**Visit note: builder of small assembly machines, new cylinder**

The customer builds bench-size assembly machines and sells the spares. He needs a compact double-acting air cylinder that pushes, lifts or clamps small tools, delivered ready to connect. A stopped machine costs him more than the cylinder, so he wants no setting-up faults and no early leaks. Volume is 20,000 a year. We should make it, fittings included, for about 24 euros.

**Work**
- Stroke 25 mm, at most 1 mm more, never less.
- At 0.5 MPa: at least 140 N out and 120 N back.
- Moves 4.8 kg at 210 mm/s, also upright, or 0.8 kg at 500 mm/s, into its own end stops. The tool has its own guide.
- 20 cycles a minute, two shifts, a year without attention.
- Dry, unoiled air, 0.05 to 0.7 MPa; proof 1.05 MPa. Clean indoor air, -10 to 60 °C.

**Room**
- Section at most 45 x 30 mm without fittings. Fittings on the cylinder may stand out 27 mm on one narrow side; tubes, leads and anything in them may run round it.
- At most 110 mm long, retracted, with its tool connection.
- At most 250 g without the lead.

**What it must fit**
- Pairs of M5 screws, 16 mm apart and 9 mm behind the front, through the wide or the narrow sides, heads sunk on the wide sides. Also M5 screws into either end, 30 mm apart.
- The tool's fork: 12 mm thick, slot 11 mm wide, up to 0.5 mm off centre, hooked on from the side.
- 4 mm air tube.
- A 24 V signal when the tool is back, on a three-pole plug at 2.5 mm pitch.
- Once installed, only the front half can be reached. Both speeds are set there by hand, separately.

Our shop has saws, CNC lathes and mills, grinders, presses and moulding machines for plastic and rubber. Outside firms supply castings, profiles, sheet work, springs, heat treatment, coatings and standard pneumatic and electrical parts.

**Design reasoning**

Depths are measured from the housing's front face.

## What the brief asks in newtons and joules

1. **Bore 20 mm, rod 8 mm.** A 16 mm bore gives 201 mm² x 0.5 MPa = 100 N, short of 140 N. A 25 mm bore with 3 mm walls is 31 mm high, over the 30 mm limit. A 20 mm bore gives 314 x 0.5 = 157 N out. A 10 mm rod would leave 118 N on the return, below 120 N. The 8 mm rod, ground to 7.96 mm, leaves 264 mm² and 132 N.

2. **The stops govern strength.** Both rated pairs of mass and speed carry at most 0.11 J, while 0.7 MPa adds up to 220 N of thrust and an upright load its 47 N of weight. I size the metal for 900 N at the stops. Air pressure alone gives 330 N at proof.

## A housing shaped by its screws

3. **One block with a blind bore.** A round tube with brackets needs extra pieces. In a block bored right through, the screws would cross the bore: they sit 8 mm from the axis, inside its 10 mm radius. So the bore is blind, entered from the rear, behind a solid 18 mm front wall. This also saves a front cover and its seal.

4. **The front wall is packed around the screws.** Between the 5.5 mm holes there is 10.5 mm. The 11.6 mm rod seal groove therefore sits ahead of them, at 2 to 5.5 mm, and the 10 mm bushing mostly behind them, at 10.7 to 16.7 mm.

5. **Extruded 6063-T6, 40 x 26 mm, sawn to 71 mm.** At this volume a die pays, and the four sensor grooves come with the profile. Steel would weigh nearly three times as much and break the mass limit. The wall between the air recesses and the wide faces is 2.6 mm: 1.05 x 10.4 / 2.6 = 4.2 MPa at proof. The bore is honed, hard anodised and polished, because the seal runs on it.

6. **A snap ring holds the rear cover.** A screwed plate would use the end threads that the customer needs. The 22 x 1 ring, less its gap, bears on about 32 mm² of groove flank: 900 / 32 = 28 MPa, where 6063-T6 yields at some 170 MPa.

## Stopping in 3 mm

7. **Urethane bumpers instead of air cushions.** Cushion spears of some 10 mm per end, even with the bumpers gone, would bring the length to 99 + 20 - 6 = 113 mm. Each bumper is 17 mm across and 3 mm thick. I take 1000 N/mm as an estimate to be tested. Then ½ x 1000 x² = 110 + (220 + 47)x gives x = 0.81 mm and 810 N. The 900 N allows for stiffening. Metal meets only at 1.8 mm.

8. **Length.** 18 wall + 25.3 travel + 19.4 piston and bumpers + 5.4 cover + 2.9 ring and rim = 71 mm.

## Piston, rod and seals

9. **One seal for both directions.** Two lip seals would need a second groove and land. The waisted NBR ring is squeezed 0.25 mm. I estimate that it presses 31 N on the bore and the rod seal 4 N on the rod. At a friction of 0.2 that is 7 N of drag, against 0.05 x 264 = 13 N at the lowest pressure.

10. **The piston is swaged on the rod.** A nut would add a thread, a piece and a locking step. The 6061-T6 piston sits against a step of the 303 stainless rod, and its rear lip is folded into a groove. The step bears 900 / 15.5 = 58 MPa, the groove's flank 900 / 12.2 = 74 MPa, against about 240 MPa at the piston's yield. The folded lip's life is to be tested. An O-ring seals the joint.

11. **Guidance.** An oil-filled bronze bushing carries the rod, with the piston's lands as the second support. The tool has its own guide, so I leave out a wear ring.

## Air, speed and signal

12. **Ports.** Both M5 ports are on one narrow side, 4.5 mm either side of centre. On the centre line the rear port's thread would just meet the end hole's floor. Straight 1.5 mm drillings lead into ramped recesses. The rear one is set 1 mm toward the cover, which keeps its ramp 1 mm behind the seal's groove when the piston is home. At 500 mm/s the air in a drilling runs at 314 x 500 / 1.77 = 89 m/s, well below sonic speed.

13. **Both speeds on the front line.** The rear port is out of reach, so it gets a plain banjo elbow. An elbow controller on the front port meters the return's inflow; an in-line controller ahead of the body meters the outstroke's exhaust. Both leave the factory nearly shut, to be opened from slow. With the front chamber empty the first outstroke still jumps, so the machine must fill that side first; whether it can is still to be asked of the customer.

14. **Signal.** A ring magnet in the piston works a bought 24 V switch through the aluminium. The switch lies in a lower groove over the retracted magnet.

15. **Tool connection.** The fork needs two cheeks. The rod end supplies one and its lock nut the other, so the nut does two jobs. The gap is 12.2 mm: with 12.5 mm the play would leave the tool 25.3 - 0.5 = 24.8 mm of travel at the lowest pressure. The waist is 9 mm, which leaves 1 mm each side in the slot. A fork 0.5 mm off centre then still clears the 0.4 mm fillet under the head, where a 10 mm waist would leave it nothing. The waist's face bears on the nut with 21 mm², against 20 mm² in the M6 thread's section, so jamming presses it no harder than it stretches the stud.

## How each piece is made

- **Body:** extrusion, sawn, bored, drilled, tapped, deburred, honed, anodised, polished.
- **Rear cover, piston:** 6061-T6, turned and coated.
- **Rod:** turned from bar, flats milled, ground and polished.
- **Rod end, nut:** turned from one size of 14 mm hexagon bar, 11SMnPb30, blackened.
- **Piston and rod seals:** moulded NBR. **Bumpers:** injection moulded TPU.
- **Bought:** bushing, O-rings, magnet, snap ring, label, port washers, controllers, banjo, nylon 12 tube, switch with its screw, plug, sleeve, shrink tube, ties and base.

## Assembly and service

1. Press in the bushing from the bore. Push the greased rod seal through the front mouth into its groove.
2. Put the O-ring and piston on the rod and swage the lip. Add seal, magnet and bumpers.
3. Slide the rod in from the rear, with a thimble over its thread and flats.
4. Fit the cover with its O-ring, then the snap ring and the label.
5. Run on the nut, screw on the rod end and jam them, holding the rod's 6 mm flats.
6. Fit the port washers, elbow controller and banjo, then the tubes and the in-line controller. The link tube bends to R15; its limit is R13.
7. Slide in the switch and clamp it. The lead runs in a sleeve, tied in a loop, to the plug on its stick-on base.

For new seals, let the air out of both chambers, unbolt the cylinder, take off the rod end and nut, squeeze the snap ring together to free it and draw the cover and piston rod out at the rear. The O-ring under the swaged piston cannot be changed.

## Check against the brief

| Target | Verdict |
|---|---|
| Stroke 25 mm, +1/0 | Rod: 25.3 mm unloaded, about 25.7 mm at 0.7 MPa; a unit at its upper limits with warm bumpers may pass 26 mm, to be tested. The fork's 0.2 mm play is lost motion, so the tool moves about 25.4 mm at 0.5 MPa and 25.3 - 0.2 = 25.1 mm at the lowest pressure. Missed for units at their lower limits: two moulded bumpers can vary by more than that last 0.1 mm, so the stops' spacing, the bumpers and all limits must be worked out together to keep every unit within 25 to 26 mm, warm too |
| 140 N out, 120 N back | 157 and 132 N before friction. Drag is an estimated 7 N without pressure and rises with it, so the net force is to be tested; if drag takes more than 132 - 120 = 12 N on the return, easier seals or a thinner rod must come in |
| 4.8 kg at 210 mm/s, 0.8 kg at 500 mm/s | Weight is 47 N, within the thrust at 0.5 MPa; stops and top speed to be tested. Missed with 4.8 kg on an upward rod: nothing holds its return to 210 mm/s |
| 0.05 to 0.7 MPa | Start at 0.05 MPa to be tested, and the bought controllers' lowest pressure to be confirmed. Dry air: the seals have only their first grease, so the year's test must run unoiled |
| Proof 1.05 MPa | Housing walls met: 4.2 MPa in a metal good for some 170 MPa; leakage to be tested. The bought controllers and banjo are rated 1.0 MPa, so their own proof pressure must be confirmed |
| -10 to 60 °C | To be tested; warm bumpers give more, an estimated 1.1 mm before an upright load's weight |
| A year's duty | To be tested |
| Section 45 x 30 mm | Met: 40 x 26 mm, or 29.1 mm high over switch and label |
| Fittings 27 mm | Met: 24.1 mm with the knob fully open |
| Length 110 mm | Met: 98.8 mm |
| 250 g | Estimated 205 g: 165 bare, 40 for the rest; to be weighed |
| Screws | Met: 5.5 mm holes 16 mm apart, 9 mm behind the front, sunk 8 mm for 5 mm heads, and M5 threads 30 mm apart in both ends; the front elbow must be swivelled aside to reach one of the screws through the narrow sides, and if the lower wide side is bolted down, the switch moves to an upper groove and both elbows are swivelled clear |
| Tube, plug | Met: push-in ends for 4 mm tube, three poles at 2.5 mm |
| Fork | Met at 12 mm thick: 0.2 mm of play, and at 0.5 mm off centre (11 - 9) / 2 - 0.5 = 0.5 mm beside the waist, which clears the 0.4 mm fillet. Whether the thickest fork still goes in must be confirmed with the customer, and the waist's length, which has no limits yet, toleranced to suit |
| Speeds set at the front | Met, with the knob 19 mm behind the front and the in-line needle ahead of it, except for the return when a load pushes the rod in |
| 24 V signal | Switch bought for it; switching point to be tested. Still open: it is an NPN type, whose output pulls to 0 V, so a PNP one must replace it unless the customer's input takes NPN |
| 24 euros | Not costed, which must be done before release; the extrusion, blind bore, swaged joint, straight drillings and bought fittings serve it |

**Trade-offs I accept**
- Without a wear ring, side load puts the piston's lands on the bore. If they wear in the year's test, a ring must be added.
- There is no rod wiper, so this cylinder is for clean air only.
- The in-line controller hangs on its tube unless it is screwed down by its eyes.
- Metal is thin in places: 0.8 mm between screw holes and bushing seat, 1 mm between ring groove and end threads.

**What I do not accept**
- Metering the inflow does not hold back a load that pushes the rod in; such a mount needs a throttle in the rear line. That line must get a meter-out in-line controller, led round to the front half by a way that has to be worked out; the elbow's needle stays, for a first return with the rear chamber empty.
- Nothing holds the load when air is lost. For upright work a pilot-operated check valve must go on the port that carries the load, with a vent that can be opened from the front half before service, once the load is propped; its room and price have to be worked out.

The model that follows has neither of these two valves, nor the stroke limits that have to be worked out. Without the valves it cannot be released for upright work, and without the stroke limits not at all.

design.py (build123d, millimetres) builds the pieces and their assembly, and ends with product, the parts list, where each made piece names the folder of its shop programs. Its other words: bodies: what moves as one, the first standing still; joins: how the copies of a body hold; joints: a tree, each at 0 in the pose drawn; after: joints that move first; holds_by: the pair that keeps a setting, or hand, or load; flexible: thin and springy; stops: copies that meet at the end of a range; cables: drawn only; order: each copy with the way it comes from, and how far; show: about six seconds of the product at work; stands: false if it is held, hung or bolted down; mounted: what a wall, door or bench holds; set: formed after fitting; part_of: the larger machine; in_place: wound, tied or threaded where it sits; yearly: how many are made in a year; spec: the ratings, loads, sizes and flows of such a product; drives: what moves each axis; tools: tool points with their payload; tolerances: datums, sizes and fits that matter, by piece. Part 1 of 2:

FILE: design.py
"""Free-mount air cylinder, 20 mm bore and 25 mm stroke, with its rod end, speed controllers and switch."""

import math

from build123d import *


# The cylinder's pieces are built along z, the rod's way out; depths count from the body's front face.
BORE, STROKE = 20, 25
STROKE_SPARE = 0.3  # the stroke is held to +1/0, so the stops stand this much further apart
TRAVEL = STROKE + STROKE_SPARE
ROD_OUT = 1  # how far the rod stands out of its rear stop
AXIS_H = 37  # the bore over the floor; lead and tubes pass below the body
USUAL_BAR, MAX_BAR, PROOF_BAR = 5, 7, 10.5
PAYLOAD, IMPACT, IMPACT_FORCE = 4.8, 0.11, 900  # kg; joules at each end of the stroke, and the newtons that a bumper stops them with

# Body
BODY_W, BODY_T, BODY_L, BODY_R = 40, 26, 46 + STROKE, 0.4
SLOT_PITCH, SLOT_D, SLOT_MOUTH, SLOT_SINK = 23, 4.2, 3.2, 2.4  # grooves for 4 mm round switches
MARK_X, MARK_D = 18, 0.3  # the extrusion's marking line, on the port side
MOUNT_D, MOUNT_PITCH, MOUNT_AT, CBORE_D, CBORE_DEEP, MOUNT_SINK = 5.5, 16, 9, 9.3, 8, 6  # for M5 cap screws, ISO 4762
M5, M5_PITCH, M5_CORE, M5_SINK = 5, 0.8, 4.2, 5.4
END_PITCH, END_THREAD, END_DEEP = 30, 8, 10
PORT_SIDE, FRONT_PORT, REAR_PORT = 4.5, 19, BODY_L - 12.5  # ports M5 x 0.8
PORT_THREAD, PORT_DEEP = 5, 6.5
AIR_D, AIR_L, AIR_OFF = 1.5, 6, 1  # straight drillings from the ports' floors; the rear one is set off toward the cover
RECESS_D, RECESS_SPARE, LEAD_IN = 20.8, 0.3, 25  # each drilling opens in a ramped recess of the bore, so no seal meets its edge
WALL, ROD_HOLE = 18, 8.3  # front wall
GLAND_D, GLAND_AT, GLAND_W, GLAND_MOUTH, GLAND_FUNNEL = 11.6, 2, 3.5, 9, 9.8  # rod seal groove and the seal's way in
SEAT_D, SEAT_DEEP, SEAT_CORE, REAM_SHORT = 10, 7.3, 9.8, 0.5  # bushing seat, reamed H7 down to the bushing's chamfer
MOUTH_D, RING_D, RING_W, RING_EDGE = 22, 23, 1.1, 1.9  # for a DIN 472 ring 22 x 1
EDGE, CORNER_R, FINE_R = 0.3, 0.4, 0.2

# Bushing, pressed into its seat over a sizing pin and drawn with its bore as fitted
BUSH_BORE, BUSH_D, BUSH_L, BUSH_LEAD = 8, SEAT_D + 0.03, 6, 0.8

# Bumpers, urethane of 90 Shore A: about 1000 N/mm, with 1.8 mm of room before metal meets metal at either end.
# The rated impact and the thrust of 0.7 MPa together squeeze one 0.75 mm, with 0.9 kN at most; 1.1 mm at 60 C.
BUMPER_D, BUMPER_T, BEAD_W = 17, 3, 0.9
VENT_D, VENTS = 1, 4  # grooves that let the air under a seated bumper

# Piston
PISTON_D, PISTON_L, PISTON_BORE = BORE - 0.1, 13.4, 6
STEP_D, STEP_L = 18, 0.5  # the faces that back the bumpers
CORE_D, MAGNET_AT, MAGNET_W, SEAL_AT, SEAL_W = 14, 2, 4.2, 7.7, 2.6
HUB_D, HUB_L, NECK_D, NECK_W = 9, 2.5, 8.2, 1  # the hubs pass freely into the bushing's seat and the cover's well
LIP_L = 2.1  # the rear lip as turned: it holds the metal that fills the rod's groove
PISTON_AT = WALL + TRAVEL + BUMPER_T  # its front face, retracted

# Rod
ROD_D, ROD_REACH, STUD_L = 7.96, 19, 14  # 8 mm, less its running clearance in the bushing
M6, M6_PITCH, M6_CORE, STUD_THREAD, RELIEF_D = 6, 1, 5, 12, 4.7
FLATS, FLATS_L, SHOULDER_EDGE, TIP_EDGE = 6, 5, 1, 0.7
# The piston stops on the step of the rod's tail, and its lip is swaged into a groove with 45 degree flanks.
# Step and flank bear 15 and 12 mm2: 60 and 75 MPa at the rated impact.
TAIL_D, TAIL_LAND, SWAGE_D, SWAGE_W = PISTON_BORE - 0.02, 1.3, 4.5, 2
GASKET_AT, GASKET_D, GASKET_W = 12, 4.5, 1.4  # from the tail's end
SWAGE_FLANK = (TAIL_D - SWAGE_D) / 2
TAIL_L = TAIL_LAND + SWAGE_W + PISTON_L + 2 * HUB_L
ROD_L = ROD_REACH + PISTON_AT - HUB_L + TAIL_L

# Rear cover
COVER_D, FLANGE_D, FLANGE_T = BORE - 0.08, MOUTH_D - 0.1, 1.2
COVER_GROOVE_D, COVER_GROOVE_AT, COVER_GROOVE_W = 17.6, 2.5, 2
WELL_D, WELL_FLOOR, BOSS_D, BOSS_H = HUB_D + 1, 0.8, 11.5, 1.7
RING_T, COVER_PLAY = 1, 0.2  # end play of flange and ring between the body's shoulder and the groove's flank: 0.08 to 0.38 at the limits
COVER_AT = BODY_L - RING_EDGE - RING_T  # the face that bears on the snap ring
COVER_L = COVER_AT - PISTON_AT - PISTON_L - BUMPER_T  # its inner face is the rear stop
MOUTH_DEEP = RING_EDGE + RING_T + FLANGE_T + COVER_PLAY

# Seals, drawn as moulded, magnet and snap ring
CUP_H, CUP_HEEL, CUP_LIP, CUP_GAP, CUP_PLAY, CUP_BITE = 3, 1.3, 0.4, 0.6, 0.1, 0.2
# The piston seal, 70 Shore A, is squeezed 0.25 with its section held to +-0.05: it presses 31 N on the bore, and the rod seal 4 N on the rod.
# Greased, at a friction of 0.2, they drag 7 N, against the 13 N that 0.05 MPa gives on the return.
SEAL_T, SEAL_WAIST, SEAL_FOOT, SEAL_CROWN = 2.2, 1, 0.1, 0.15
COVER_ORING, SMALL_ORING = (17.5, 1.5), (4.5, 1)
MAGNET_D, MAGNET_T, MAGNET_SPLIT = 19.4, 4, 0.4
RING_B, RING_LUG, RING_HOLE, RING_GAP = 2.5, 4.2, 2, 5.1

# Rod end and its lock nut
HEX, HEX_T, HEX_FACE_D, HEX_BEVEL = 14, 4, 13.6, 30
WAIST_D, WAIST_L, NUT_AT, HEAD_TURN = 9, 12.2, 7.6, 18
END_TAP, END_DRILL, DRILL_POINT, M6_SINK = 10, 12.5, 140, 6.6

# Label
LABEL_L, LABEL_W, LABEL_T, LABEL_R, LABEL_X, LABEL_AT = 27, 5, 0.1, 0.4, 1.8, 35.2

# Tube, and the push-in ends that take it
TUBE_D, TUBE_BORE, INSERT = 4, 2.5, 13
BUTTON_T, BUTTON_GAP, SLEEVE_D, THROAT_D, ROUND = 1.3, 1.5, 5.8, 6.4, 0.4

# The valve in each speed controller, with heights from the tube's axis
POCKET_D, POCKET_FLOOR, WAY_D, UPPER_WAY, LOWER_WAY = 6, -3.8, 1.4, 1.5, -3.6
VALVE_NECK_D, VALVE_FOOT, VALVE_SEAT, VALVE_PLUG = 3.6, -2, 0.5, 2.4
NEEDLE_D, NEEDLE_PITCH, NEEDLE_TIP_D, NEEDLE_NECK_D, NEEDLE_CONE, NEEDLE_PLAIN = 2.5, 0.45, 0.6, 1.8, 1.5, 3.2
NEEDLE_SHUT = VALVE_SEAT - NEEDLE_CONE * (WAY_D - NEEDLE_TIP_D) / (NEEDLE_NECK_D - NEEDLE_TIP_D)  # its tip, when seated
NEEDLE_TRAVEL = 2
CHECK_H, CHECK_AT, CHECK_HUB, CHECK_LIP, CHECK_BITE = 1.6, -0.9, 0.5, 0.4, 0.1

# Front elbow controller, with heights from the port face
STUD_DEEP, STUD_BORE, WASHER_D, WASHER_T, WASHER_GAP = 3.5, 2, 7.8, 0.6, 0.5
FRONT_HEX, FRONT_HEX_TOP, FRONT_BASE_D, FRONT_BASE_TOP = 8, 7.6, 9, 10.8
FRONT_D, FRONT_TOP, FRONT_TUBE_H, FRONT_REACH, FRONT_BARREL_D, FRONT_BARREL_AT = 9.4, 17, 13.6, 19.6, 8.8, 6
SPIGOT_D, SPIGOT_L = 7.6, 1.2  # the elbow's spigot in its stud
FRONT_BUTTON, FRONT_SWING, FRONT_LIFT, FRONT_VALVE_TOP = (6.8, 8), 46, 0.1, 5.5  # the button is oval
KNOB_D, KNOB_H, KNOB_CAP, KNOB_BEVEL, KNOB_TURN, RIBS, RIB_D, RIB_W, RIB_AT = 8.6, 4.9, 1.6, 0.3, 44, 6, 9.6, 1.5, 1.2
KNOB_SLOT_R, KNOB_SLOT_W, KNOB_SLOT_ARC, KNOB_SLOT_DEEP, INDEX_L, INDEX_W, INDEX_H = 2.9, 0.6, 50, 0.8, 2.2, 0.5, 0.2

# Rear banjo elbow, with heights from the port face: it throttles nothing
REAR_D, REAR_BASE_TOP, REAR_TOP, REAR_TUBE_H, REAR_REACH, REAR_BARREL_D, REAR_BARREL_AT, REAR_BUTTON_D = 9.8, 2, 12.3, 7.8, 19, 8.4, 6.5, 9
REAR_HEX, REAR_HEX_D, REAR_HEX_H, REAR_SWING = 8, 9.2, 2.8, 14
STEM_D, STEM_PLAY, STEM_WAIST, STEM_WAIST_L, STEM_SEALS = 6, 0.1, 4.5, 2.6, (4.2, 10.6)  # the hollow bolt and its two O-rings

# In-line controller: x along the tube, z toward the knob
LINE_REACH, LINE_BARREL_D, LINE_BARREL_AT, LINE_FACET, LINE_WEB, LINE_BUTTON_D = 20.3, 8.8, 5, 2.4, 3.5, 8.2
TOWER_D, TOWER_FOOT, TOWER_TOP, COLLAR_D, COLLAR_H = 8, -4.8, 10.4, 8.7, 1.6
GUIDE_D, GUIDE_T = 7.6, 0.5
EYE_D, EYE_HOLE, EYE_PITCH, EYE_H, EYE_L = 5.4, 3.2, 11, 6.5, 8.8
FIN_T, FIN_REACH, FIN_H = 0.7, 15, 7.6
LOCK_HEX, LOCK_T, LINE_LIFT, THUMB_D, THUMB_H, THUMB_AT, KNURLS, KNURL_D = 7, 2, 0.2, 4.8, 3.8, 15.2, 12, 0.5

# Switch, in a groove of the underside, over the magnet of the retracted piston
SWITCH_D, SWITCH_L, SWITCH_NECK, SWITCH_AT, SWITCH_SCREW_AT = 4, 21, 2.8, 44.5, 2.5
OUTLET_W, OUTLET_L, OUTLET_H = 4.6, 5, 3
SET_D, SET_PITCH, SET_L, SET_TIP_D, SET_KEY = 2.5, 0.45, 4, 1.9, 1.3

# Lead, ties, plug and tie base
LEAD_D, SHEATH_D, SHEATH_BORE, SHRINK_D, CORE_WIRE_D = 3.2, 5, 4, 4, 1
TIE_W, TIE_T, TIE_HEAD, TOOTH_PITCH, TOOTH_W, TOOTH_D = 2.5, 0.8, (4.6, 4.6, 3.6), 0.8, 1.5, 0.5
FIRST_TIE, SPANS = 0.013, 32  # where it sits, as a share of the sleeve's length; spans of the sleeve
PLUG_L, PLUG_W, PLUG_H, PLUG_BACK, PLUG_MOUTH_L, PLUG_WALL, POLE_PITCH, POLE_D, POLE_DEEP = 25, 9.4, 5, 12, 9, 0.8, 2.5, 1.6, 3
LATCH_L, LATCH_W, LATCH_H = 8, 4, 1.4
BASE_W, BASE_T, BASE_R, SADDLE_W, SADDLE_H, SADDLE_SLOPE, TUNNEL_W, WINDOW_W = 19, 1.5, 1, 16, 3.8, 60, 3.5, 7

UP = (Align.CENTER, Align.CENTER, Align.MIN)
DOWN = (Align.CENTER, Align.CENTER, Align.MAX)


def tan(degrees):
    return math.tan(math.radians(degrees))


def round_step(d, z0, z1, mode=Mode.ADD):
    """A cylinder on the z axis, from z0 to z1."""
    with Locations((0, 0, min(z0, z1))):
        Cylinder(d / 2, abs(z1 - z0), align=UP, mode=mode)


def half_section(*corners):
    """A sketch to revolve about z, from (diameter, z) corners."""
    with BuildSketch(Plane.XZ) as sketch:
        Polygon(*[(d / 2, z) for d, z in corners], align=None)
    return sketch.sketch


def ring_groove(d_floor, d_out, z0, width):
    """Cuts a square groove from z0 upward."""
    revolve(half_section((d_floor, z0), (d_out, z0), (d_out, z0 + width), (d_floor, z0 + width)), Axis.Z, mode=Mode.SUBTRACT)


def drilling(start, end, d):
    """Cuts a straight passage between two points."""
    way = Vector(end) - Vector(start)
    with Locations(Plane(start, z_dir=way)):
        Cylinder(d / 2, way.length, align=UP, mode=Mode.SUBTRACT)


def hexagon(flats, z0, z1, face_d, both=True):
    """Adds a hexagon whose corners are bevelled down to face_d, at the top or at both ends."""
    corners = flats / math.cos(math.radians(30)) + 0.1
    drop = (corners - face_d) / 2 * tan(HEX_BEVEL)
    foot = [(face_d, z0), (corners, z0 + drop)] if both else [(corners, z0)]
    with BuildPart(mode=Mode.PRIVATE) as nut:
        with BuildSketch(Plane.XY.offset(z0)):
            RegularPolygon(flats / 2, 6, major_radius=False)
        extrude(amount=z1 - z0)
        revolve(half_section((0, z0), *foot, (corners, z1 - drop), (face_d, z1), (0, z1)), Axis.Z, mode=Mode.INTERSECT)
    add(nut.part)


def circles_at(part, z, d):
    """The circular edges of diameter d about the z axis at height z."""
    return [e for e in part.edges().filter_by(GeomType.CIRCLE) if abs(e.radius - d / 2) < 1e-3 and (e.arc_center - Vector(0, 0, z)).length < 1e-3]


# ---------------------------------------------------------------- the cylinder

PORTS = ((PORT_SIDE, -FRONT_PORT), (-PORT_SIDE, -REAR_PORT))  # y and z on the +x face
AIR_HOLES = (PORTS[0], (-PORT_SIDE, -REAR_PORT - AIR_OFF))
RAMP_L, FUNNEL_L = (RECESS_D - BORE) / 2 / tan(LEAD_IN), (GLAND_FUNNEL - GLAND_MOUTH) / 2 / tan(LEAD_IN)
RECESS_HALF = AIR_D / 2 + RECESS_SPARE
FRONT_RECESS = FRONT_PORT + RECESS_HALF  # from the bore's floor to this depth
REAR_RECESS = (REAR_PORT + AIR_OFF - RECESS_HALF, REAR_PORT + AIR_OFF + RECESS_HALF)


def body_section():
    """The extrusion."""
    with BuildSketch() as section:
        RectangleRounded(BODY_W, BODY_T, BODY_R)
        with GridLocations(SLOT_PITCH, BODY_T - 2 * SLOT_SINK, 2, 2):
            Circle(SLOT_D / 2, mode=Mode.SUBTRACT)
        with GridLocations(SLOT_PITCH, BODY_T, 2, 2):
            Rectangle(SLOT_MOUTH, 2 * SLOT_SINK, mode=Mode.SUBTRACT)
        with Locations((MARK_X, -BODY_T / 2)):
            RegularPolygon(MARK_D / 2, 4, mode=Mode.SUBTRACT)
    return section.sketch


def make_body():
    floor, seat, step = -WALL, SEAT_DEEP - WALL, MOUTH_DEEP - BODY_L
    with BuildPart() as body:
        extrude(body_section(), amount=-BODY_L)
        # the rod's hole, the bushing seat, the blind bore with its recesses, and the cover's shoulder
        revolve(half_section(
            (0, 0), (GLAND_FUNNEL, 0), (GLAND_MOUTH, -FUNNEL_L), (GLAND_MOUTH, -GLAND_AT - GLAND_W), (ROD_HOLE, -GLAND_AT - GLAND_W),
            (ROD_HOLE, seat), (SEAT_CORE, seat), (SEAT_CORE, seat - REAM_SHORT), (SEAT_D, seat - REAM_SHORT), (SEAT_D, floor + EDGE), (SEAT_D + 2 * EDGE, floor),
            (RECESS_D, floor), (RECESS_D, -FRONT_RECESS), (BORE, -FRONT_RECESS - RAMP_L),
            (BORE, RAMP_L - REAR_RECESS[0]), (RECESS_D, -REAR_RECESS[0]), (RECESS_D, -REAR_RECESS[1]), (BORE, -REAR_RECESS[1] - RAMP_L),
            (BORE, step + RAMP_L), (RECESS_D, step), (MOUTH_D, step), (MOUTH_D, EDGE - BODY_L), (MOUTH_D + 2 * EDGE, -BODY_L), (0, -BODY_L)), Axis.Z, mode=Mode.SUBTRACT)
        fillet(circles_at(body, floor, RECESS_D) + circles_at(body, step, MOUTH_D), CORNER_R)
        round_step(GLAND_D, -GLAND_AT, -GLAND_AT - GLAND_W, Mode.SUBTRACT)
        round_step(RING_D, RING_EDGE - BODY_L, RING_EDGE + RING_W - BODY_L, Mode.SUBTRACT)
        # mounting holes through the narrow faces and through the wide faces
        for side in (-1, 1):
            across = side * MOUNT_PITCH / 2
            drilling((-BODY_W / 2, across, -MOUNT_AT), (BODY_W / 2, across, -MOUNT_AT), MOUNT_D)
            with Locations(Plane((0, side * BODY_T / 2, -MOUNT_AT), (1, 0, 0), (0, side, 0))), GridLocations(MOUNT_PITCH, 0, 2, 1):
                CounterBoreHole(MOUNT_D / 2, CBORE_D / 2, CBORE_DEEP, BODY_T / 2)
                with Locations((0, 0, -CBORE_DEEP)):
                    Cone(MOUNT_D / 2, MOUNT_SINK / 2, (MOUNT_SINK - MOUNT_D) / 2, align=DOWN, mode=Mode.SUBTRACT)
        # tapped holes in both ends
        for end in (Plane.XY, Plane((0, 0, -BODY_L), (1, 0, 0), (0, 0, -1))):
            with Locations(end), GridLocations(END_PITCH, 0, 2, 1):
                tapped_pocket(END_THREAD, END_DEEP)
        # ports and their drillings
        with Locations(*[Plane((BODY_W / 2, y, z), z_dir=(1, 0, 0)) for y, z in PORTS]):
            tapped_pocket(PORT_THREAD, PORT_DEEP)
        for y, z in AIR_HOLES:
            drilling((BODY_W / 2 - PORT_DEEP, y, z), (BODY_W / 2 - PORT_DEEP - AIR_L, y, z), AIR_D)
    return body.part


def tapped_pocket(thread, deep):
    """A countersunk M5 hole with a flat floor."""
    Cylinder(M5_CORE / 2, deep, align=DOWN, mode=Mode.SUBTRACT)
    Cylinder(M5 / 2, thread, align=DOWN, mode=Mode.SUBTRACT)
    Cone(M5 / 2, M5_SINK / 2, (M5_SINK - M5) / 2, align=DOWN, mode=Mode.SUBTRACT)


def make_bushing():
    with BuildPart() as bush:
        revolve(half_section((0, 0), (BUSH_D - 2 * EDGE, 0), (BUSH_D, -BUSH_LEAD), (BUSH_D, BUSH_LEAD - BUSH_L), (BUSH_D - 2 * EDGE, -BUSH_L), (0, -BUSH_L)), Axis.Z)
        Hole(BUSH_BORE / 2)
        chamfer(circles_at(bush, 0, BUSH_BORE) + circles_at(bush, -BUSH_L, BUSH_BORE), EDGE)
    return bush.part


def swage_groove(z):
    """The corners of the rod's groove, from z upward."""
    return (TAIL_D, z), (SWAGE_D, z + SWAGE_FLANK), (SWAGE_D, z + SWAGE_W - SWAGE_FLANK), (TAIL_D, z + SWAGE_W)


def make_rod():
    """From the tail's end at z = 0."""
    shoulder = ROD_L - STUD_L
    with BuildPart() as rod:
        round_step(TAIL_D, 0, TAIL_L)
        round_step(ROD_D, TAIL_L, shoulder)
        chamfer(circles_at(rod, 0, TAIL_D), EDGE)
        fillet(circles_at(rod, TAIL_L, TAIL_D), FINE_R)
        chamfer(circles_at(rod, shoulder, ROD_D), SHOULDER_EDGE)
        round_step(RELIEF_D, shoulder, ROD_L - STUD_THREAD)
        round_step(M6, ROD_L - STUD_THREAD, ROD_L)
        chamfer(circles_at(rod, ROD_L, M6), TIP_EDGE)
        revolve(half_section(*swage_groove(TAIL_LAND)), Axis.Z, mode=Mode.SUBTRACT)
        ring_groove(GASKET_D, BORE, GASKET_AT, GASKET_W)
        with Locations((0, 0, shoulder)), GridLocations(0, FLATS + ROD_D, 1, 2):
            Box(ROD_D, ROD_D, FLATS_L, align=DOWN, mode=Mode.SUBTRACT)
    return rod.part


def make_piston(swaged=True):
    """From its front face at z = 0, backward; swaged=False gives the turned blank with its straight lip."""
    root = -PISTON_L - HUB_L
    with BuildPart() as piston:
        round_step(PISTON_D, -STEP_L, STEP_L - PISTON_L)
        chamfer(piston.edges().filter_by(GeomType.CIRCLE), EDGE)
        round_step(STEP_D, 0, -PISTON_L)
        round_step(HUB_D, HUB_L, root)
        if not swaged:
            round_step(NECK_D, root, root - LIP_L)
        Hole(PISTON_BORE / 2)
        chamfer(circles_at(piston, HUB_L, PISTON_BORE), EDGE)  # leads the rod and its gasket in
        ring_groove(CORE_D, BORE, -MAGNET_AT - MAGNET_W, MAGNET_W)
        ring_groove(CORE_D, BORE, -SEAL_AT - SEAL_W, SEAL_W)
        for middle in (BUMPER_T / 2, -PISTON_L - BUMPER_T / 2):
            ring_groove(NECK_D, STEP_D, middle - NECK_W / 2, NECK_W)  # takes the bumper's bead
        if swaged:  # a 45 degree die folds the lip in until the groove is full
            tip = root - SWAGE_W
            revolve(half_section(*swage_groove(tip), (NECK_D, root), (NECK_D, tip + (NECK_D - TAIL_D) / 2)), Axis.Z)
    return piston.part


def make_bumper():
    with BuildPart() as bumper:
        Cylinder(BUMPER_D / 2, BUMPER_T)
        fillet(bumper.edges().filter_by(GeomType.CIRCLE), EDGE)
        Hole(NECK_D / 2)
        for way in (-1, 1):
            round_step(HUB_D, way * BEAD_W / 2, way * BUMPER_T, Mode.SUBTRACT)
            with Locations((0, 0, way * BUMPER_T / 2)), PolarLocations(BUMPER_D / 2, VENTS, 45):
                Cylinder(VENT_D / 2, BUMPER_D / 2, rotation=(0, 90, 0), mode=Mode.SUBTRACT)
    return bumper.part


def make_piston_seal():
    """Waisted, with a round crown and foot: it seals both ways."""
    inside, outside = CORE_D / 2 - SEAL_FOOT, BORE / 2 + SEAL_CROWN
    with BuildPart() as seal:
        with BuildSketch(Plane.XZ), Locations(((inside + outside) / 2, 0)):
            SlotOverall(outside - inside, SEAL_T)
            with GridLocations(0, SEAL_T, 1, 2):
                Circle((SEAL_T - SEAL_WAIST) / 2, mode=Mode.SUBTRACT)
        revolve(axis=Axis.Z)
    return seal.part


def make_rod_seal():
    """A U-ring with its heel at z = 0 and its lips toward the pressure."""
    inside, outside = BUSH_BORE / 2, GLAND_D / 2
    middle, lip = (inside + outside) / 2, CUP_LIP - CUP_H
    with BuildPart() as seal:
        with BuildSketch(Plane.XZ):
            Polygon((inside + CUP_PLAY, 0), (inside - CUP_BITE, lip), (inside - CUP_BITE, -CUP_H),
                    (outside + CUP_BITE, -CUP_H), (outside + CUP_BITE, lip), (outside - CUP_PLAY, 0), align=None)
            with Locations((middle, -CUP_H)):
                SlotOverall(2 * (CUP_H - CUP_HEEL), CUP_GAP, rotation=90, mode=Mode.SUBTRACT)
        revolve(axis=Axis.Z)
    return seal.part


def make_rear_cover():
    """From the face that bears on the snap ring at z = 0, into the bore."""
    with BuildPart() as cover:
        round_step(BOSS_D, -BOSS_H, 0)
        round_step(FLANGE_D, 0, FLANGE_T)
        round_step(COVER_D, FLANGE_T, COVER_L)
        ring_groove(COVER_GROOVE_D, MOUTH_D, COVER_GROOVE_AT, COVER_GROOVE_W)
        round_step(WELL_D, WELL_FLOOR, COVER_L, Mode.SUBTRACT)  # room for the rod's tail
        for z, d in ((-BOSS_H, BOSS_D), (FLANGE_T, FLANGE_D), (COVER_L, COVER_D), (COVER_L, WELL_D)):
            chamfer(circles_at(cover, z, d), EDGE)
        fillet(circles_at(cover, 0, BOSS_D) + circles_at(cover, FLANGE_T, COVER_D) + circles_at(cover, WELL_FLOOR, WELL_D), CORNER_R)
    return cover.part


def make_o_ring(bore, cord):
    with BuildPart() as ring:
        Torus((bore + cord) / 2, cord / 2)
    return ring.part


def make_magnet():
    with BuildPart() as magnet:
        round_step(MAGNET_D, -MAGNET_T, 0)
        Hole(CORE_D / 2)
        Box(MAGNET_D, MAGNET_SPLIT, MAGNET_T, align=(Align.MIN, Align.CENTER, Align.MAX), mode=Mode.SUBTRACT)
    return magnet.part


def make_snap_ring():
    outer = RING_D / 2
    reach, across = outer - RING_LUG + RING_HOLE, RING_GAP / 2 + RING_HOLE
    turn = math.asin(across / reach)
    with BuildPart() as ring:
        with BuildSketch() as flat:
            Circle(outer + RING_B)
            with Locations((0, -RING_B / 5)):
                Circle(outer - RING_B * 4 / 5, mode=Mode.SUBTRACT)  # it thins toward the lugs
            with Locations(Rot(0, 0, math.degrees(turn))), Locations((-RING_GAP / 4, -outer)):
                Rectangle(2 * RING_HOLE + RING_GAP / 2, 2 * RING_LUG)
            mirror(about=Plane.YZ)
            Circle(outer, mode=Mode.INTERSECT)
            Rectangle(RING_GAP, RING_D, align=(Align.CENTER, Align.MAX), mode=Mode.SUBTRACT)
            fillet(flat.vertices(), RING_B / 5)
            with Locations((0, -reach * math.cos(turn))), GridLocations(2 * across, 0, 2, 1):
                Circle(RING_HOLE / 2, mode=Mode.SUBTRACT)
        extrude(amount=-RING_T)
    return ring.part


def make_rod_nut():
    with BuildPart() as nut:
        hexagon(HEX, 0, HEX_T, HEX_FACE_D)
        for face in (Plane.XY.offset(HEX_T), Plane.YX):
            with Locations(face):
                CounterSinkHole(M6 / 2, M6_SINK / 2, HEX_T, 90)
    return nut.part


def make_rod_end():
    """Its head and waist form a spool with the rod nut, which jams it on the rod."""
    point = M6_CORE / 2 / tan(DRILL_POINT / 2)
    with BuildPart() as end:
        hexagon(HEX, WAIST_L, WAIST_L + HEX_T, HEX_FACE_D)
        round_step(WAIST_D, 0, WAIST_L)
        fillet(circles_at(end, WAIST_L, WAIST_D), CORNER_R)
        chamfer(circles_at(end, 0, WAIST_D), EDGE)
        revolve(half_section((0, 0), (M6_SINK, 0), (M6, (M6_SINK - M6) / 2), (M6, END_TAP), (M6_CORE, END_TAP),
                             (M6_CORE, END_DRILL), (0, END_DRILL + point)), Axis.Z, mode=Mode.SUBTRACT)
    return end.part


def make_label():
    with BuildPart() as label:
        with BuildSketch():
            RectangleRounded(LABEL_W, LABEL_L, LABEL_R)
        extrude(amount=LABEL_T)
    return label.part


# ---------------------------------------------------------------- speed controllers, rear elbow and tubes

def push_in_end(plane, reach, barrel_d, button, start=0):
    """Adds a barrel with its release button along the plane's z, on a throat up to start; button: its widths along the plane's x and y."""
    rim = reach - BUTTON_T - BUTTON_GAP
    foot = [(THROAT_D, 0), (THROAT_D, start - (barrel_d - THROAT_D) / 2), (barrel_d, start)] if start else [(barrel_d, 0)]
    with BuildPart(mode=Mode.PRIVATE) as end:
        revolve(half_section((0, 0), *foot, (barrel_d, rim), (SLEEVE_D, rim), (SLEEVE_D, reach), (0, reach)), Axis.Z)
        with BuildSketch(Plane.XY.offset(reach)):
            if button[0] < button[1]:
                SlotOverall(button[1], button[0], rotation=90)
            else:
                Circle(button[0] / 2)
        extrude(amount=-BUTTON_T)
        fillet(circles_at(end, rim, barrel_d) + end.faces().sort_by(Axis.Z)[-1].outer_wire().edges(), ROUND)
        round_step(TUBE_D, reach - INSERT, reach, Mode.SUBTRACT)
        chamfer(circles_at(end, reach, TUBE_D), EDGE)
    add(plane * end.part)


def air_way(side, reach, axis_h, level):
    """Cuts the passage from a tube's stop to the valve pocket, above or below the check valve."""
    stop = side * (reach - INSERT)
    drilling((stop + side * WAY_D / 2, 0, axis_h), (side * VALVE_NECK_D / 2, 0, axis_h + level), WAY_D)


def stud(top):
    """Adds the M5 stud of an elbow and bores it through."""
    round_step(M5, -STUD_DEEP, WASHER_GAP)
    round_step(STUD_BORE, -STUD_DEEP, top, Mode.SUBTRACT)


def make_port_washer():
    with BuildPart() as washer:
        Cylinder(WASHER_D / 2, WASHER_T)
        Hole(M5 / 2)
    return washer.part


def make_front_stud():
    with BuildPart() as base:
        hexagon(FRONT_HEX, WASHER_GAP, FRONT_HEX_TOP, FRONT_HEX)
        round_step(FRONT_BASE_D, 0, FRONT_HEX_TOP, Mode.INTERSECT)
        round_step(FRONT_BASE_D, FRONT_HEX_TOP, FRONT_BASE_TOP)
        stud(FRONT_BASE_TOP)
        round_step(SPIGOT_D, FRONT_BASE_TOP - SPIGOT_L, FRONT_BASE_TOP, Mode.SUBTRACT)
    return base.part


def make_front_elbow():
    with BuildPart() as elbow:
        round_step(FRONT_D, FRONT_BASE_TOP, FRONT_TOP)
        chamfer(circles_at(elbow, FRONT_TOP, FRONT_D), EDGE)
        push_in_end(Plane((0, 0, FRONT_TUBE_H), (0, 0, -1), (1, 0, 0)), FRONT_REACH, FRONT_BARREL_D, FRONT_BUTTON, FRONT_BARREL_AT)
        round_step(FRONT_BASE_D, 0, FRONT_BASE_TOP, Mode.SUBTRACT)
        round_step(SPIGOT_D, FRONT_BASE_TOP - SPIGOT_L, FRONT_BASE_TOP)
        Hole(POCKET_D / 2)
        air_way(1, FRONT_REACH, FRONT_TUBE_H, UPPER_WAY)
    return elbow.part


def make_banjo_bolt():
    """Head, stem and M5 stud in one: the air goes up its bore and out at the waist."""
    with BuildPart() as bolt:
        hexagon(REAR_HEX, REAR_TOP, REAR_TOP + REAR_HEX_H, REAR_HEX, both=False)
        round_step(REAR_HEX_D, 0, REAR_TOP + REAR_HEX_H, Mode.INTERSECT)
        round_step(STEM_D, WASHER_GAP, REAR_TOP)
        stud(REAR_TUBE_H + STUD_BORE)
        ring_groove(STEM_WAIST, REAR_D, REAR_TUBE_H - STEM_WAIST_L / 2, STEM_WAIST_L)
        for z in STEM_SEALS:
            ring_groove(GASKET_D, REAR_D, z - GASKET_W / 2, GASKET_W)
        drilling((-STEM_D, 0, REAR_TUBE_H), (STEM_D, 0, REAR_TUBE_H), AIR_D)
    return bolt.part


def make_banjo_collar():
    """Pressed on the stem: it keeps the elbow on, and backs the port's washer."""
    with BuildPart() as collar:
        round_step(REAR_HEX_D, WASHER_GAP, REAR_BASE_TOP)
        Hole(STEM_D / 2)
    return collar.part


def make_banjo_elbow():
    with BuildPart() as elbow:
        round_step(REAR_D, REAR_BASE_TOP, REAR_TOP - STEM_PLAY)
        chamfer(elbow.edges().filter_by(GeomType.CIRCLE), EDGE)
        push_in_end(Plane((0, 0, REAR_TUBE_H), (0, 0, -1), (1, 0, 0)), REAR_REACH, REAR_BARREL_D, (REAR_BUTTON_D, REAR_BUTTON_D), REAR_BARREL_AT)
        Hole((STEM_D + STEM_PLAY) / 2)
        drilling((0, 0, REAR_TUBE_H), (REAR_REACH, 0, REAR_TUBE_H), TUBE_BORE)
    return elbow.part


def make_inline_housing():
    eye_top = EYE_H + EYE_D / 2
    with BuildPart() as housing:
        for side in (-1, 1):
            push_in_end(Plane((0, 0, 0), (0, 0, -1), (side, 0, 0)), LINE_REACH, LINE_BARREL_D, (LINE_BUTTON_D, LINE_BUTTON_D))
        with BuildSketch():  # the barrels meet the tower in flat facets
            with PolarLocations(LINE_BARREL_D / 2, 2, 90):
                Trapezoid(2 * LINE_BARREL_AT, LINE_FACET, 45, rotation=90, align=(Align.CENTER, Align.MIN))
        extrude(amount=LINE_BARREL_D, both=True, mode=Mode.SUBTRACT)
        round_step(TOWER_D, TOWER_FOOT, TOWER_TOP)
        round_step(COLLAR_D, TOWER_TOP - COLLAR_H, TOWER_TOP)
        chamfer(circles_at(housing, TOWER_FOOT, TOWER_D) + circles_at(housing, TOWER_TOP, COLLAR_D), EDGE)
        with BuildSketch(Plane.XZ):  # the two eyes, and the rib beside one of them
            with BuildLine():
                Polyline((EYE_PITCH / 2, eye_top - FIN_T), (FIN_REACH - FIN_T, FIN_H - FIN_T), (FIN_REACH - FIN_T, LINE_BARREL_D / 2), (FIN_REACH, LINE_BARREL_D / 2),
                         (FIN_REACH, FIN_H), (EYE_PITCH / 2 + FIN_T, eye_top - FIN_T / 5), close=True)
            make_face()
            with Locations((0, EYE_H)), GridLocations(EYE_PITCH, 0, 2, 1):
                Circle(EYE_D / 2)
        extrude(amount=EYE_L / 2, both=True)
        with BuildSketch(Plane.XZ):  # the rib's web
            Polygon((EYE_PITCH / 2, TUBE_D), (FIN_REACH, TUBE_D), (FIN_REACH, FIN_H - FIN_T / 2), (EYE_PITCH / 2, eye_top - FIN_T), align=None)
        extrude(amount=FIN_T, both=True)
        Box(EYE_PITCH, LINE_WEB, EYE_H, align=UP)  # web between the eyes and the barrels
        for side in (-1, 1):
            drilling((side * EYE_PITCH / 2, -EYE_L, EYE_H), (side * EYE_PITCH / 2, EYE_L, EYE_H), EYE_HOLE)
        round_step(POCKET_D, POCKET_FLOOR, TOWER_TOP, Mode.SUBTRACT)
        air_way(-1, LINE_REACH, 0, UPPER_WAY)
        air_way(1, LINE_REACH, 0, LOWER_WAY)
    return housing.part


def make_guide_ring():
    """The steel rim of a push-in end, which holds its grip ring in."""
    with BuildPart() as ring:
        round_step(GUIDE_D, 0, GUIDE_T)
        fillet(circles_at(ring, GUIDE_T, GUIDE_D), EDGE)
        Hole(SLEEVE_D / 2)
    return ring.part


def make_valve_seat(top):
    """The sleeve that holds seat and needle thread."""
    with BuildPart() as seat:
        round_step(POCKET_D, VALVE_PLUG, top)
        round_step(VALVE_NECK_D, VALVE_FOOT, VALVE_PLUG)
        Hole(WAY_D / 2)
        round_step(NEEDLE_D, VALVE_SEAT, top, Mode.SUBTRACT)
        drilling((-POCKET_D, 0, UPPER_WAY), (POCKET_D, 0, UPPER_WAY), WAY_D)
    return seat.part


def make_check_valve():
    """A lip ring round the seat's neck: air passes it toward its own +z only."""
    hub, rim = VALVE_NECK_D + 2 * CHECK_HUB, POCKET_D + 2 * CHECK_BITE
    low, high = -CHECK_H / 2, CHECK_H / 2
    with BuildPart() as lip:
        revolve(half_section((VALVE_NECK_D, low), (hub + CHECK_LIP, low), (rim, high), (rim - 2 * CHECK_LIP, high),
                             (hub, 0), (hub, high), (VALVE_NECK_D, high)), Axis.Z)
    return lip.part


def needle(length):
    """Adds a taper needle with its tip at z = 0."""
    revolve(half_section((0, 0), (NEEDLE_TIP_D, 0), (NEEDLE_NECK_D, NEEDLE_CONE), (NEEDLE_NECK_D, NEEDLE_PLAIN),
                         (NEEDLE_D, NEEDLE_PLAIN), (NEEDLE_D, length), (0, length)), Axis.Z)


KNOB_AT = FRONT_TOP - FRONT_TUBE_H - NEEDLE_SHUT  # its skirt over the needle's tip
FRONT_NEEDLE_L = KNOB_AT + KNOB_H - KNOB_CAP / 2
LINE_NEEDLE_L = THUMB_AT - NEEDLE_SHUT - LINE_LIFT


def make_front_needle():
    with BuildPart() as pin:
        needle(FRONT_NEEDLE_L)
    return pin.part


def make_front_knob():
    with BuildPart() as knob:
        round_step(KNOB_D, 0, KNOB_H)
        chamfer(circles_at(knob, KNOB_H, KNOB_D), KNOB_BEVEL)
        with BuildSketch(Plane.XY.offset(RIB_AT)):
            with PolarLocations(RIB_D / 2, RIBS):
                RectangleRounded(RIB_D - KNOB_D + 2 * KNOB_BEVEL, RIB_W, ROUND, align=(Align.MAX, Align.CENTER))
        extrude(amount=KNOB_H - RIB_AT)
        revolve(half_section((KNOB_D, KNOB_H), (RIB_D + ROUND, KNOB_H), (RIB_D + ROUND, KNOB_H - 2 * KNOB_BEVEL)), Axis.Z, mode=Mode.SUBTRACT)
        with Locations(Rot(0, 0, -360 / RIBS)), Locations((KNOB_D / 2, 0, KNOB_H)):
            Box(INDEX_L, INDEX_W, INDEX_H, align=(Align.MAX, Align.CENTER, Align.MIN))  # the pointer
        round_step(POCKET_D + ROUND, 0, KNOB_H - KNOB_CAP, Mode.SUBTRACT)
        round_step(NEEDLE_D, 0, KNOB_H - KNOB_CAP / 2, Mode.SUBTRACT)
        with BuildSketch(Plane.XY.offset(KNOB_H)):
            for k in range(3):
                SlotArc(CenterArc((0, 0), KNOB_SLOT_R, 120 * k, KNOB_SLOT_ARC, mode=Mode.PRIVATE), KNOB_SLOT_W)
        extrude(amount=-KNOB_SLOT_DEEP, mode=Mode.SUBTRACT)
    return knob.part


def make_inline_needle():
    with BuildPart() as pin:
        round_step(THUMB_D, LINE_NEEDLE_L, LINE_NEEDLE_L + THUMB_H)
        chamfer(pin.edges().filter_by(GeomType.CIRCLE), EDGE)
        with BuildSketch(Plane.XY.offset(LINE_NEEDLE_L)):
            with PolarLocations(THUMB_D / 2, KNURLS):
                RegularPolygon(KNURL_D / 2, 4)
        extrude(amount=THUMB_H, mode=Mode.SUBTRACT)
        needle(LINE_NEEDLE_L)
    return pin.part


def make_inline_lock_nut():
    with BuildPart() as nut:
        hexagon(LOCK_HEX, 0, LOCK_T, LOCK_HEX - ROUND)
        Hole(NEEDLE_D / 2)
    return nut.part


def make_tube(*path, outside=TUBE_D, inside=TUBE_BORE):
    """A tube along a path of edges."""
    line = Wire(path)
    with BuildPart() as tube:
        with BuildSketch(Plane(line @ 0, z_dir=line % 0)):
            Circle(outside / 2)
            Circle(inside / 2, mode=Mode.SUBTRACT)
        sweep(path=line)
    return tube.part


def make_stub(radius, angle):
    """A cut end of tube, from the fitting's stop along x and curling toward y."""
    straight = Line((0, 0), (INSERT, 0))
    return make_tube(straight.edge(), JernArc(straight @ 1, straight % 1, radius, angle).edge())


# ---------------------------------------------------------------- switch and lead

SWITCH_LIFT = math.sqrt((SLOT_D / 2) ** 2 - (SLOT_MOUTH / 2) ** 2) - math.sqrt((SWITCH_D / 2) ** 2 - (SLOT_MOUTH / 2) ** 2)  # against the groove's lips
SET_TIP = math.sqrt((SLOT_D / 2) ** 2 - (SET_TIP_D / 2) ** 2)  # where the screw meets the groove's floor


def make_switch():
    """From its tip at z = 0 backward; y points out of the groove."""
    face = SLOT_SINK - SWITCH_LIFT
    with BuildPart() as switch:
        round_step(SWITCH_D, 0, -SWITCH_L)
        chamfer(switch.edges().filter_by(GeomType.CIRCLE), EDGE)
        Box(SWITCH_NECK, face, SWITCH_L, align=(Align.CENTER, Align.MIN, Align.MAX))
        with BuildSketch(Plane((0, face, OUTLET_L / 2 - SWITCH_L), (1, 0, 0), (0, 1, 0))):
            RectangleRounded(OUTLET_W, OUTLET_L, 2 * ROUND)
        extrude(amount=OUTLET_H)
        drilling((0, -SWITCH_D, -SWITCH_SCREW_AT), (0, SWITCH_D, -SWITCH_SCREW_AT), SET_D)
    return switch.part


def make_switch_screw():
    with BuildPart() as screw:
        round_step(SET_D, -SET_L, 0)
        chamfer(circles_at(screw, -SET_L, SET_D), (SET_D - SET_TIP_D) / 2)
        with BuildSketch():
            RegularPolygon(SET_KEY / 2, 6, major_radius=False)
        extrude(amount=-1.2 * SET_KEY, mode=Mode.SUBTRACT)
    return screw.part


def make_tie(width, height, radius):
    """A cable tie drawn round a bundle that runs along z, with its head on +y."""
    with BuildPart() as tie:
        with BuildSketch():
            RectangleRounded(width + 2 * TIE_T, height + 2 * TIE_T, radius + TIE_T)
            bundle = RectangleRounded(width, height, radius, mode=Mode.SUBTRACT).face().outer_wire()
        extrude(amount=TIE_W / 2, both=True)
        teeth = round(bundle.length / TOOTH_PITCH)
        with BuildSketch():  # the ratchet's teeth, inside the strap
            with Locations(*[bundle @ (k / teeth) for k in range(teeth)]):
                Circle(TOOTH_D / 2)
        extrude(amount=TOOTH_W / 2, both=True, mode=Mode.SUBTRACT)
        with BuildSketch(Plane((0, height / 2, 0), (1, 0, 0), (0, 1, 0))):
            RectangleRounded(*TIE_HEAD[:2], TIE_T)
        extrude(amount=TIE_HEAD[2])
        with Locations((0, height / 2 + TIE_HEAD[2], 0)):
            Box(TIE_T, TIE_T, TIE_W, mode=Mode.SUBTRACT)  # the pawl's window
    return tie.part


def make_plug():
    """Three poles at 2.5 mm; the wires come in at x = 0, the latch is on top."""
    along = (Align.MIN, Align.CENTER, Align.MIN)
    with BuildPart() as plug:
        Box(PLUG_L, PLUG_W, PLUG_H, align=along)
        fillet(plug.edges().filter_by(Axis.X), ROUND)
        with Locations((PLUG_L - LATCH_L, 0, PLUG_H)):
            Box(LATCH_L, LATCH_W, LATCH_H, align=along)
        with Locations((PLUG_L - PLUG_MOUTH_L, 0, PLUG_WALL)):
            Box(PLUG_MOUTH_L, PLUG_W - 2 * PLUG_WALL, PLUG_H - 2 * PLUG_WALL, align=along, mode=Mode.SUBTRACT)
        with Locations((0, 0, PLUG_H / 2)), GridLocations(0, PLUG_W, 1, 2):
            Box(2 * PLUG_L, PLUG_WALL, PLUG_H / 3, mode=Mode.SUBTRACT)  # keyways
        with BuildSketch(Plane.YZ.offset(PLUG_L - PLUG_MOUTH_L)):
            with Locations((0, PLUG_H / 2)), GridLocations(POLE_PITCH, 0, 3, 1):
                Rectangle(PLUG_WALL, PLUG_WALL)
        extrude(amount=PLUG_MOUTH_L / 2)
        with BuildSketch(Plane.YZ):
            with Locations((0, PLUG_H / 2)), GridLocations(POLE_PITCH, 0, 3, 1):
                Rectangle(POLE_D, POLE_D)
        extrude(amount=POLE_DEEP, mode=Mode.SUBTRACT)
    return plug.part


def make_tie_base():
    with BuildPart() as base:
        with BuildSketch():
            RectangleRounded(BASE_W, BASE_W, BASE_R)
        extrude(amount=BASE_T)
        with BuildSketch(Plane.XY.offset(BASE_T)):
            Rectangle(SADDLE_W, SADDLE_W)
        extrude(amount=SADDLE_H - BASE_T, taper=SADDLE_SLOPE)
        with Locations((0, 0, BASE_T)), PolarLocations(0, 2, angular_range=180):
            Box(TUNNEL_W, BASE_W, 1.5 * TIE_T, align=UP, mode=Mode.SUBTRACT)
        Box(WINDOW_W, WINDOW_W, BASE_T, align=UP, mode=Mode.SUBTRACT)  # the window under the saddle
    return base.part


# ---------------------------------------------------------------- places

AXIS = Pos(0, 0, AXIS_H)
CYLINDER = AXIS * Rot(-90, 0, 0)


def fixed(depth):
    return CYLINDER * Pos(0, 0, -depth)


def moving(depth):
    return fixed(depth - ROD_OUT)


def on_port(port, swing):
    """An elbow on its port, its barrel swung from straight down toward the front."""
    return Plane((BODY_W / 2, port[1], AXIS_H - port[0]), (0, tan(swing), -1), (1, 0, 0)).location


def spot(place, x=0, y=0, z=0):
    return (place * Pos(x, y, z)).position


def heading(place, x=0, y=0, z=0):
    return spot(place, x, y, z) - spot(place)


def frame(origin, x_way, z_way):
    """A place from its origin, measured from the bore's axis at the body's front face, its x and about its z."""
    x = Vector(x_way).normalized()
    return AXIS * Plane(origin, x, Vector(z_way) - x * x.dot(Vector(z_way))).location


def tie_at(centre, along, head):
    return Plane(centre, Vector(head).cross(Vector(along)), along).location


def routed(*points):
    return [spot(AXIS, *p) for p in points]


FRONT, REAR = on_port(PORTS[0], FRONT_SWING), on_port(PORTS[1], REAR_SWING)
FRONT_VALVE, BANJO = FRONT * Pos(0, 0, FRONT_TUBE_H), REAR * Pos(0, 0, REAR_TUBE_H)
INLINE = frame((-35.2, 19.9, -4), (0.82, 0.48, -0.32), (0.47, -0.87, -0.12))
LINK_LEAD_OUT, LINK_LEAD_IN, LINK_POLES = 38, 13.5, routed((5.5, 35, -37.5), (9, 30.5, -28))  # the link tube's bow, R15 at its tightest
REAR_STUB, LINE_STUB = (26, 21), (54, 17.5)  # radius and angle of their curl

SWITCH = fixed(SWITCH_AT) * Pos(-SLOT_PITCH / 2, BODY_T / 2 - SLOT_SINK, 0)
OUTLET = spot(SWITCH, 0, SLOT_SINK + OUTLET_H, OUTLET_L / 2 - SWITCH_L)  # where the lead starts
SHEATH_ROUTE = routed(  # from under the body, round the loop, toward the plug; R11 at its tightest
    (-11.8, -62, -21), (-15.5, -54.5, -30.4), (-26.6, -42.5, -34.3), (-36.6, -35.1, -34.3), (-46.9, -26.8, -34.2), (-53.1, -17.5, -34.4),
    (-56.9, -6, -34.2), (-57, 10.5, -31.7), (-54.5, 24.9, -26.3), (-52, 34.5, -21.7), (-48.4, 44.4, -17.6), (-42.5, 58.5, -12.4),
    (-36.6, 64.8, -7.5), (-30.1, 66.2, -0.9), (-25, 61.7, 4.3), (-23.1, 54.3, 6.3), (-24.5, 45.7, 4.1), (-28.7, 39.3, -1.4),
    (-33.6, 35.7, -8), (-38.9, 35.6, -14.1), (-43.3, 38.7, -19), (-45.9, 44.7, -22.6), (-45.8, 57.1, -26), (-44.4, 70.9, -30))
SHRINK_ROUTE = routed((-42.5, 79.5, -33.5), (-39.5, 88.5, -35))

SHEATH_PATH, SHRINK_WAY = Spline(*SHEATH_ROUTE), SHRINK_ROUTE[1] - SHRINK_ROUTE[0]
STATIONS = [(SHEATH_PATH @ (k / SPANS), SHEATH_PATH % (k / SPANS)) for k in range(SPANS + 1)]  # place and direction
CROSSING = SHEATH_ROUTE[10], SHEATH_ROUTE[21]  # where the loop is tied
TIE_BASE = frame((-27.5, 97, -21), (0.4, 0.3, 0.87), (-0.88, -0.1, 0.45))
PLUG = TIE_BASE * Pos(-PLUG_BACK, 0, SADDLE_H)
PLUG_TIE_H = SADDLE_H + PLUG_H - BASE_T - 1.5 * TIE_T


def make_link_tube():
    """From the front elbow's stop, under the rod end, to the in-line controller."""
    start, end = spot(FRONT_VALVE, FRONT_REACH), spot(INLINE, LINE_REACH)
    out, back = heading(FRONT, 1), heading(INLINE, -1)
    bow = Bezier(start, start + out * LINK_LEAD_OUT, *LINK_POLES, end - back * LINK_LEAD_IN, end)
    path = (Line(start - out * INSERT, start), bow, Line(end, end + back * INSERT))
    return make_tube(*[(AXIS.inverse() * part).edge() for part in path])


def make_sleeve():
    """Covers the lead from the switch to beyond the loop."""
    spans = [Spline(a - AXIS.position, b - AXIS.position, tangents=(p, q)).edge() for (a, p), (b, q) in zip(STATIONS, STATIONS[1:])]
    return make_tube(*spans, outside=SHEATH_D, inside=SHEATH_BORE)


def make_shrink_tube():
    with BuildPart() as tube:
        round_step(SHRINK_D, 0, SHRINK_WAY.length)
        Hole(LEAD_D / 2)
    return tube.part


if __name__ == "__main__":
    bumper, washer, check_valve, guide_ring = make_bumper(), make_port_washer(), make_check_valve(), make_guide_ring()
    banjo_seal = make_o_ring(*SMALL_ORING)
    assembly = Compound(children=[
        fixed(0) * make_body(),  # Body-1
        fixed(WALL - SEAT_DEEP) * make_bushing(),  # Bushing-1
        fixed(GLAND_AT) * make_rod_seal(),  # Rod seal-1
        fixed(COVER_AT) * make_rear_cover(),  # Rear cover-1
        fixed(COVER_AT - COVER_GROOVE_AT - COVER_GROOVE_W / 2) * make_o_ring(*COVER_ORING),  # Cover gasket-1
        fixed(COVER_AT) * Rot(0, 0, -90) * make_snap_ring(),  # Snap ring-1
        Pos(LABEL_X, -LABEL_AT, AXIS_H + BODY_T / 2) * make_label(),  # Label-1
        moving(ROD_L - ROD_REACH) * make_rod(),  # Rod-1
        moving(ROD_L - ROD_REACH - GASKET_AT - GASKET_W / 2) * make_o_ring(*SMALL_ORING),  # Piston gasket-1
        moving(PISTON_AT) * make_piston(),  # Piston-1
        moving(PISTON_AT + MAGNET_AT + (MAGNET_W - MAGNET_T) / 2) * Rot(0, 0, -45) * make_magnet(),  # Magnet-1
        moving(PISTON_AT + SEAL_AT + SEAL_W / 2) * make_piston_seal(),  # Piston seal-1
        moving(PISTON_AT - BUMPER_T / 2) * bumper,  # Bumper-1
        moving(PISTON_AT + PISTON_L + BUMPER_T / 2) * bumper,  # Bumper-2
        moving(-NUT_AT) * Rot(0, 0, 90) * make_rod_nut(),  # Rod nut-1
        moving(-NUT_AT - HEX_T) * Rot(0, 0, 90 + HEAD_TURN) * make_rod_end(),  # Rod end-1
        *[port * Pos(0, 0, WASHER_GAP / 2) * washer for port in (FRONT, REAR)],  # Port washer
        FRONT * make_front_stud(),  # Front controller stud-1
        FRONT * make_front_elbow(),  # Front controller elbow-1
        FRONT_VALVE * make_valve_seat(FRONT_VALVE_TOP),  # Front valve seat-1
        FRONT_VALVE * Pos(0, 0, CHECK_AT) * check_valve,  # Front check valve-1
        FRONT_VALVE * Pos(0, 0, NEEDLE_SHUT + FRONT_LIFT) * make_front_needle(),  # Front needle-1
        FRONT * Pos(0, 0, FRONT_TOP + FRONT_LIFT) * Rot(0, 0, KNOB_TURN) * make_front_knob(),  # Front knob-1
        REAR * make_banjo_bolt(),  # Banjo bolt-1
        REAR * make_banjo_collar(),  # Banjo collar-1
        REAR * make_banjo_elbow(),  # Banjo elbow-1
        *[REAR * Pos(0, 0, z) * banjo_seal for z in STEM_SEALS],  # Banjo seal
        INLINE * make_inline_housing(),  # Inline controller housing-1
        *[INLINE * Rot(0, side * 90, 0) * Pos(0, 0, LINE_REACH - BUTTON_T - BUTTON_GAP) * guide_ring for side in (-1, 1)],  # Inline guide ring
        INLINE * make_valve_seat(TOWER_TOP),  # Inline valve seat-1
        INLINE * Pos(0, 0, CHECK_AT) * Rot(180, 0, 0) * check_valve,  # Inline check valve-1
        INLINE * Pos(0, 0, TOWER_TOP) * make_inline_lock_nut(),  # Inline lock nut-1
        INLINE * Pos(0, 0, NEEDLE_SHUT + LINE_LIFT) * make_inline_needle(),  # Inline needle-1
        AXIS * make_link_tube(),  # Link tube-1
        BANJO * Pos(REAR_REACH - INSERT, 0, 0) * make_stub(*REAR_STUB),  # Rear tube-1
        INLINE * Plane((INSERT - LINE_REACH, 0, 0), (-1, 0, 0), (0, -1, 0)).location * make_stub(*LINE_STUB),  # Front tube-1
        SWITCH * Pos(0, SWITCH_LIFT, 0) * make_switch(),  # Switch-1
        SWITCH * Pos(0, SET_L - SET_TIP, -SWITCH_SCREW_AT) * Rot(-90, 0, 0) * make_switch_screw(),  # Switch screw-1
        AXIS * make_sleeve(),  # Sleeve-1
        Plane(SHRINK_ROUTE[0], z_dir=SHRINK_WAY).location * make_shrink_tube(),  # Shrink tube-1
        tie_at(SHEATH_PATH @ FIRST_TIE, SHEATH_PATH % FIRST_TIE, (1, 0.4, 0)) * make_tie(SHEATH_D, SHEATH_D, SHEATH_D / 2 - 0.1),  # Sleeve tie-1
        tie_at((CROSSING[0] + CROSSING[1]) / 2, (0.12, 1, 0.1), CROSSING[1] - CROSSING[0]) * make_tie(SHEATH_D, SHEATH_D + (CROSSING[1] - CROSSING[0]).length, SHEATH_D / 2 - 0.1),  # Loop tie-1
        TIE_BASE * make_tie_base(),  # Tie base-1
        PLUG * make_plug(),  # Plug-1
        TIE_BASE * Pos(0, 0, SADDLE_H + PLUG_H - PLUG_TIE_H / 2) * Rot(90, 90, 0) * make_tie(PLUG_W, PLUG_TIE_H, ROUND),  # Plug tie-1
    ])


# ---------------------------------------------------------------- the product

PUSH_AREA = math.pi / 4 * BORE ** 2
FRONT_UNIT = "elbow speed controller M5, 4 mm tube, meter-in, push-lock knob, 10 bar"
REAR_UNIT = "banjo push-in elbow M5, 4 mm tube, swivelling, 10 bar"
LINE_UNIT = "in-line speed controller, 4 mm tube, meter-out, 10 bar"
TUBING = {"bought": "nylon 12 air tube 4 x 2.5, 15 bar at 60 C, least bend radius 13", "material": "PA12", "finish": "black plastic", "flexible": True}
NYLON_TIE = {"bought": "cable tie 2.5 x 100, nylon, 80 N", "material": "PA6", "finish": "#d4d6d0 plastic", "grams": 0.15, "flexible": True}
GREY = "#b9bab4 plastic"
FORWARD, BACKWARD, OUTWARD = [0, 1, 0], [0, -1, 0], [1, 0, 0]


def thread(male, d, pitch, start, end):
    return {"male": male, "d": d, "pitch": pitch, "from": list(start), "to": list(end)}


def needle_thread(male, z0, z1):
    return thread(male, NEEDLE_D, NEEDLE_PITCH, (0, 0, z0), (0, 0, z1))


def part_of(unit, material, finish, grams, *threads):
    return {"bought": unit, "material": material, "finish": finish, "grams": grams, "threads": list(threads)}


def turns(lift):
    """Degrees of a needle for a lift."""
    return 360 * lift / NEEDLE_PITCH


def needle_joint(name, valve, lift, holds_by):
    """A needle that is set by hand, from shut to wide open."""
    return {"name": name, "type": "screw", "on": "frame", "moves": name, "at": spot(valve), "axis": heading(valve, z=1), "pitch": NEEDLE_PITCH,
            "range": [turns(-lift), turns(NEEDLE_TRAVEL - lift)], "holds_by": holds_by}
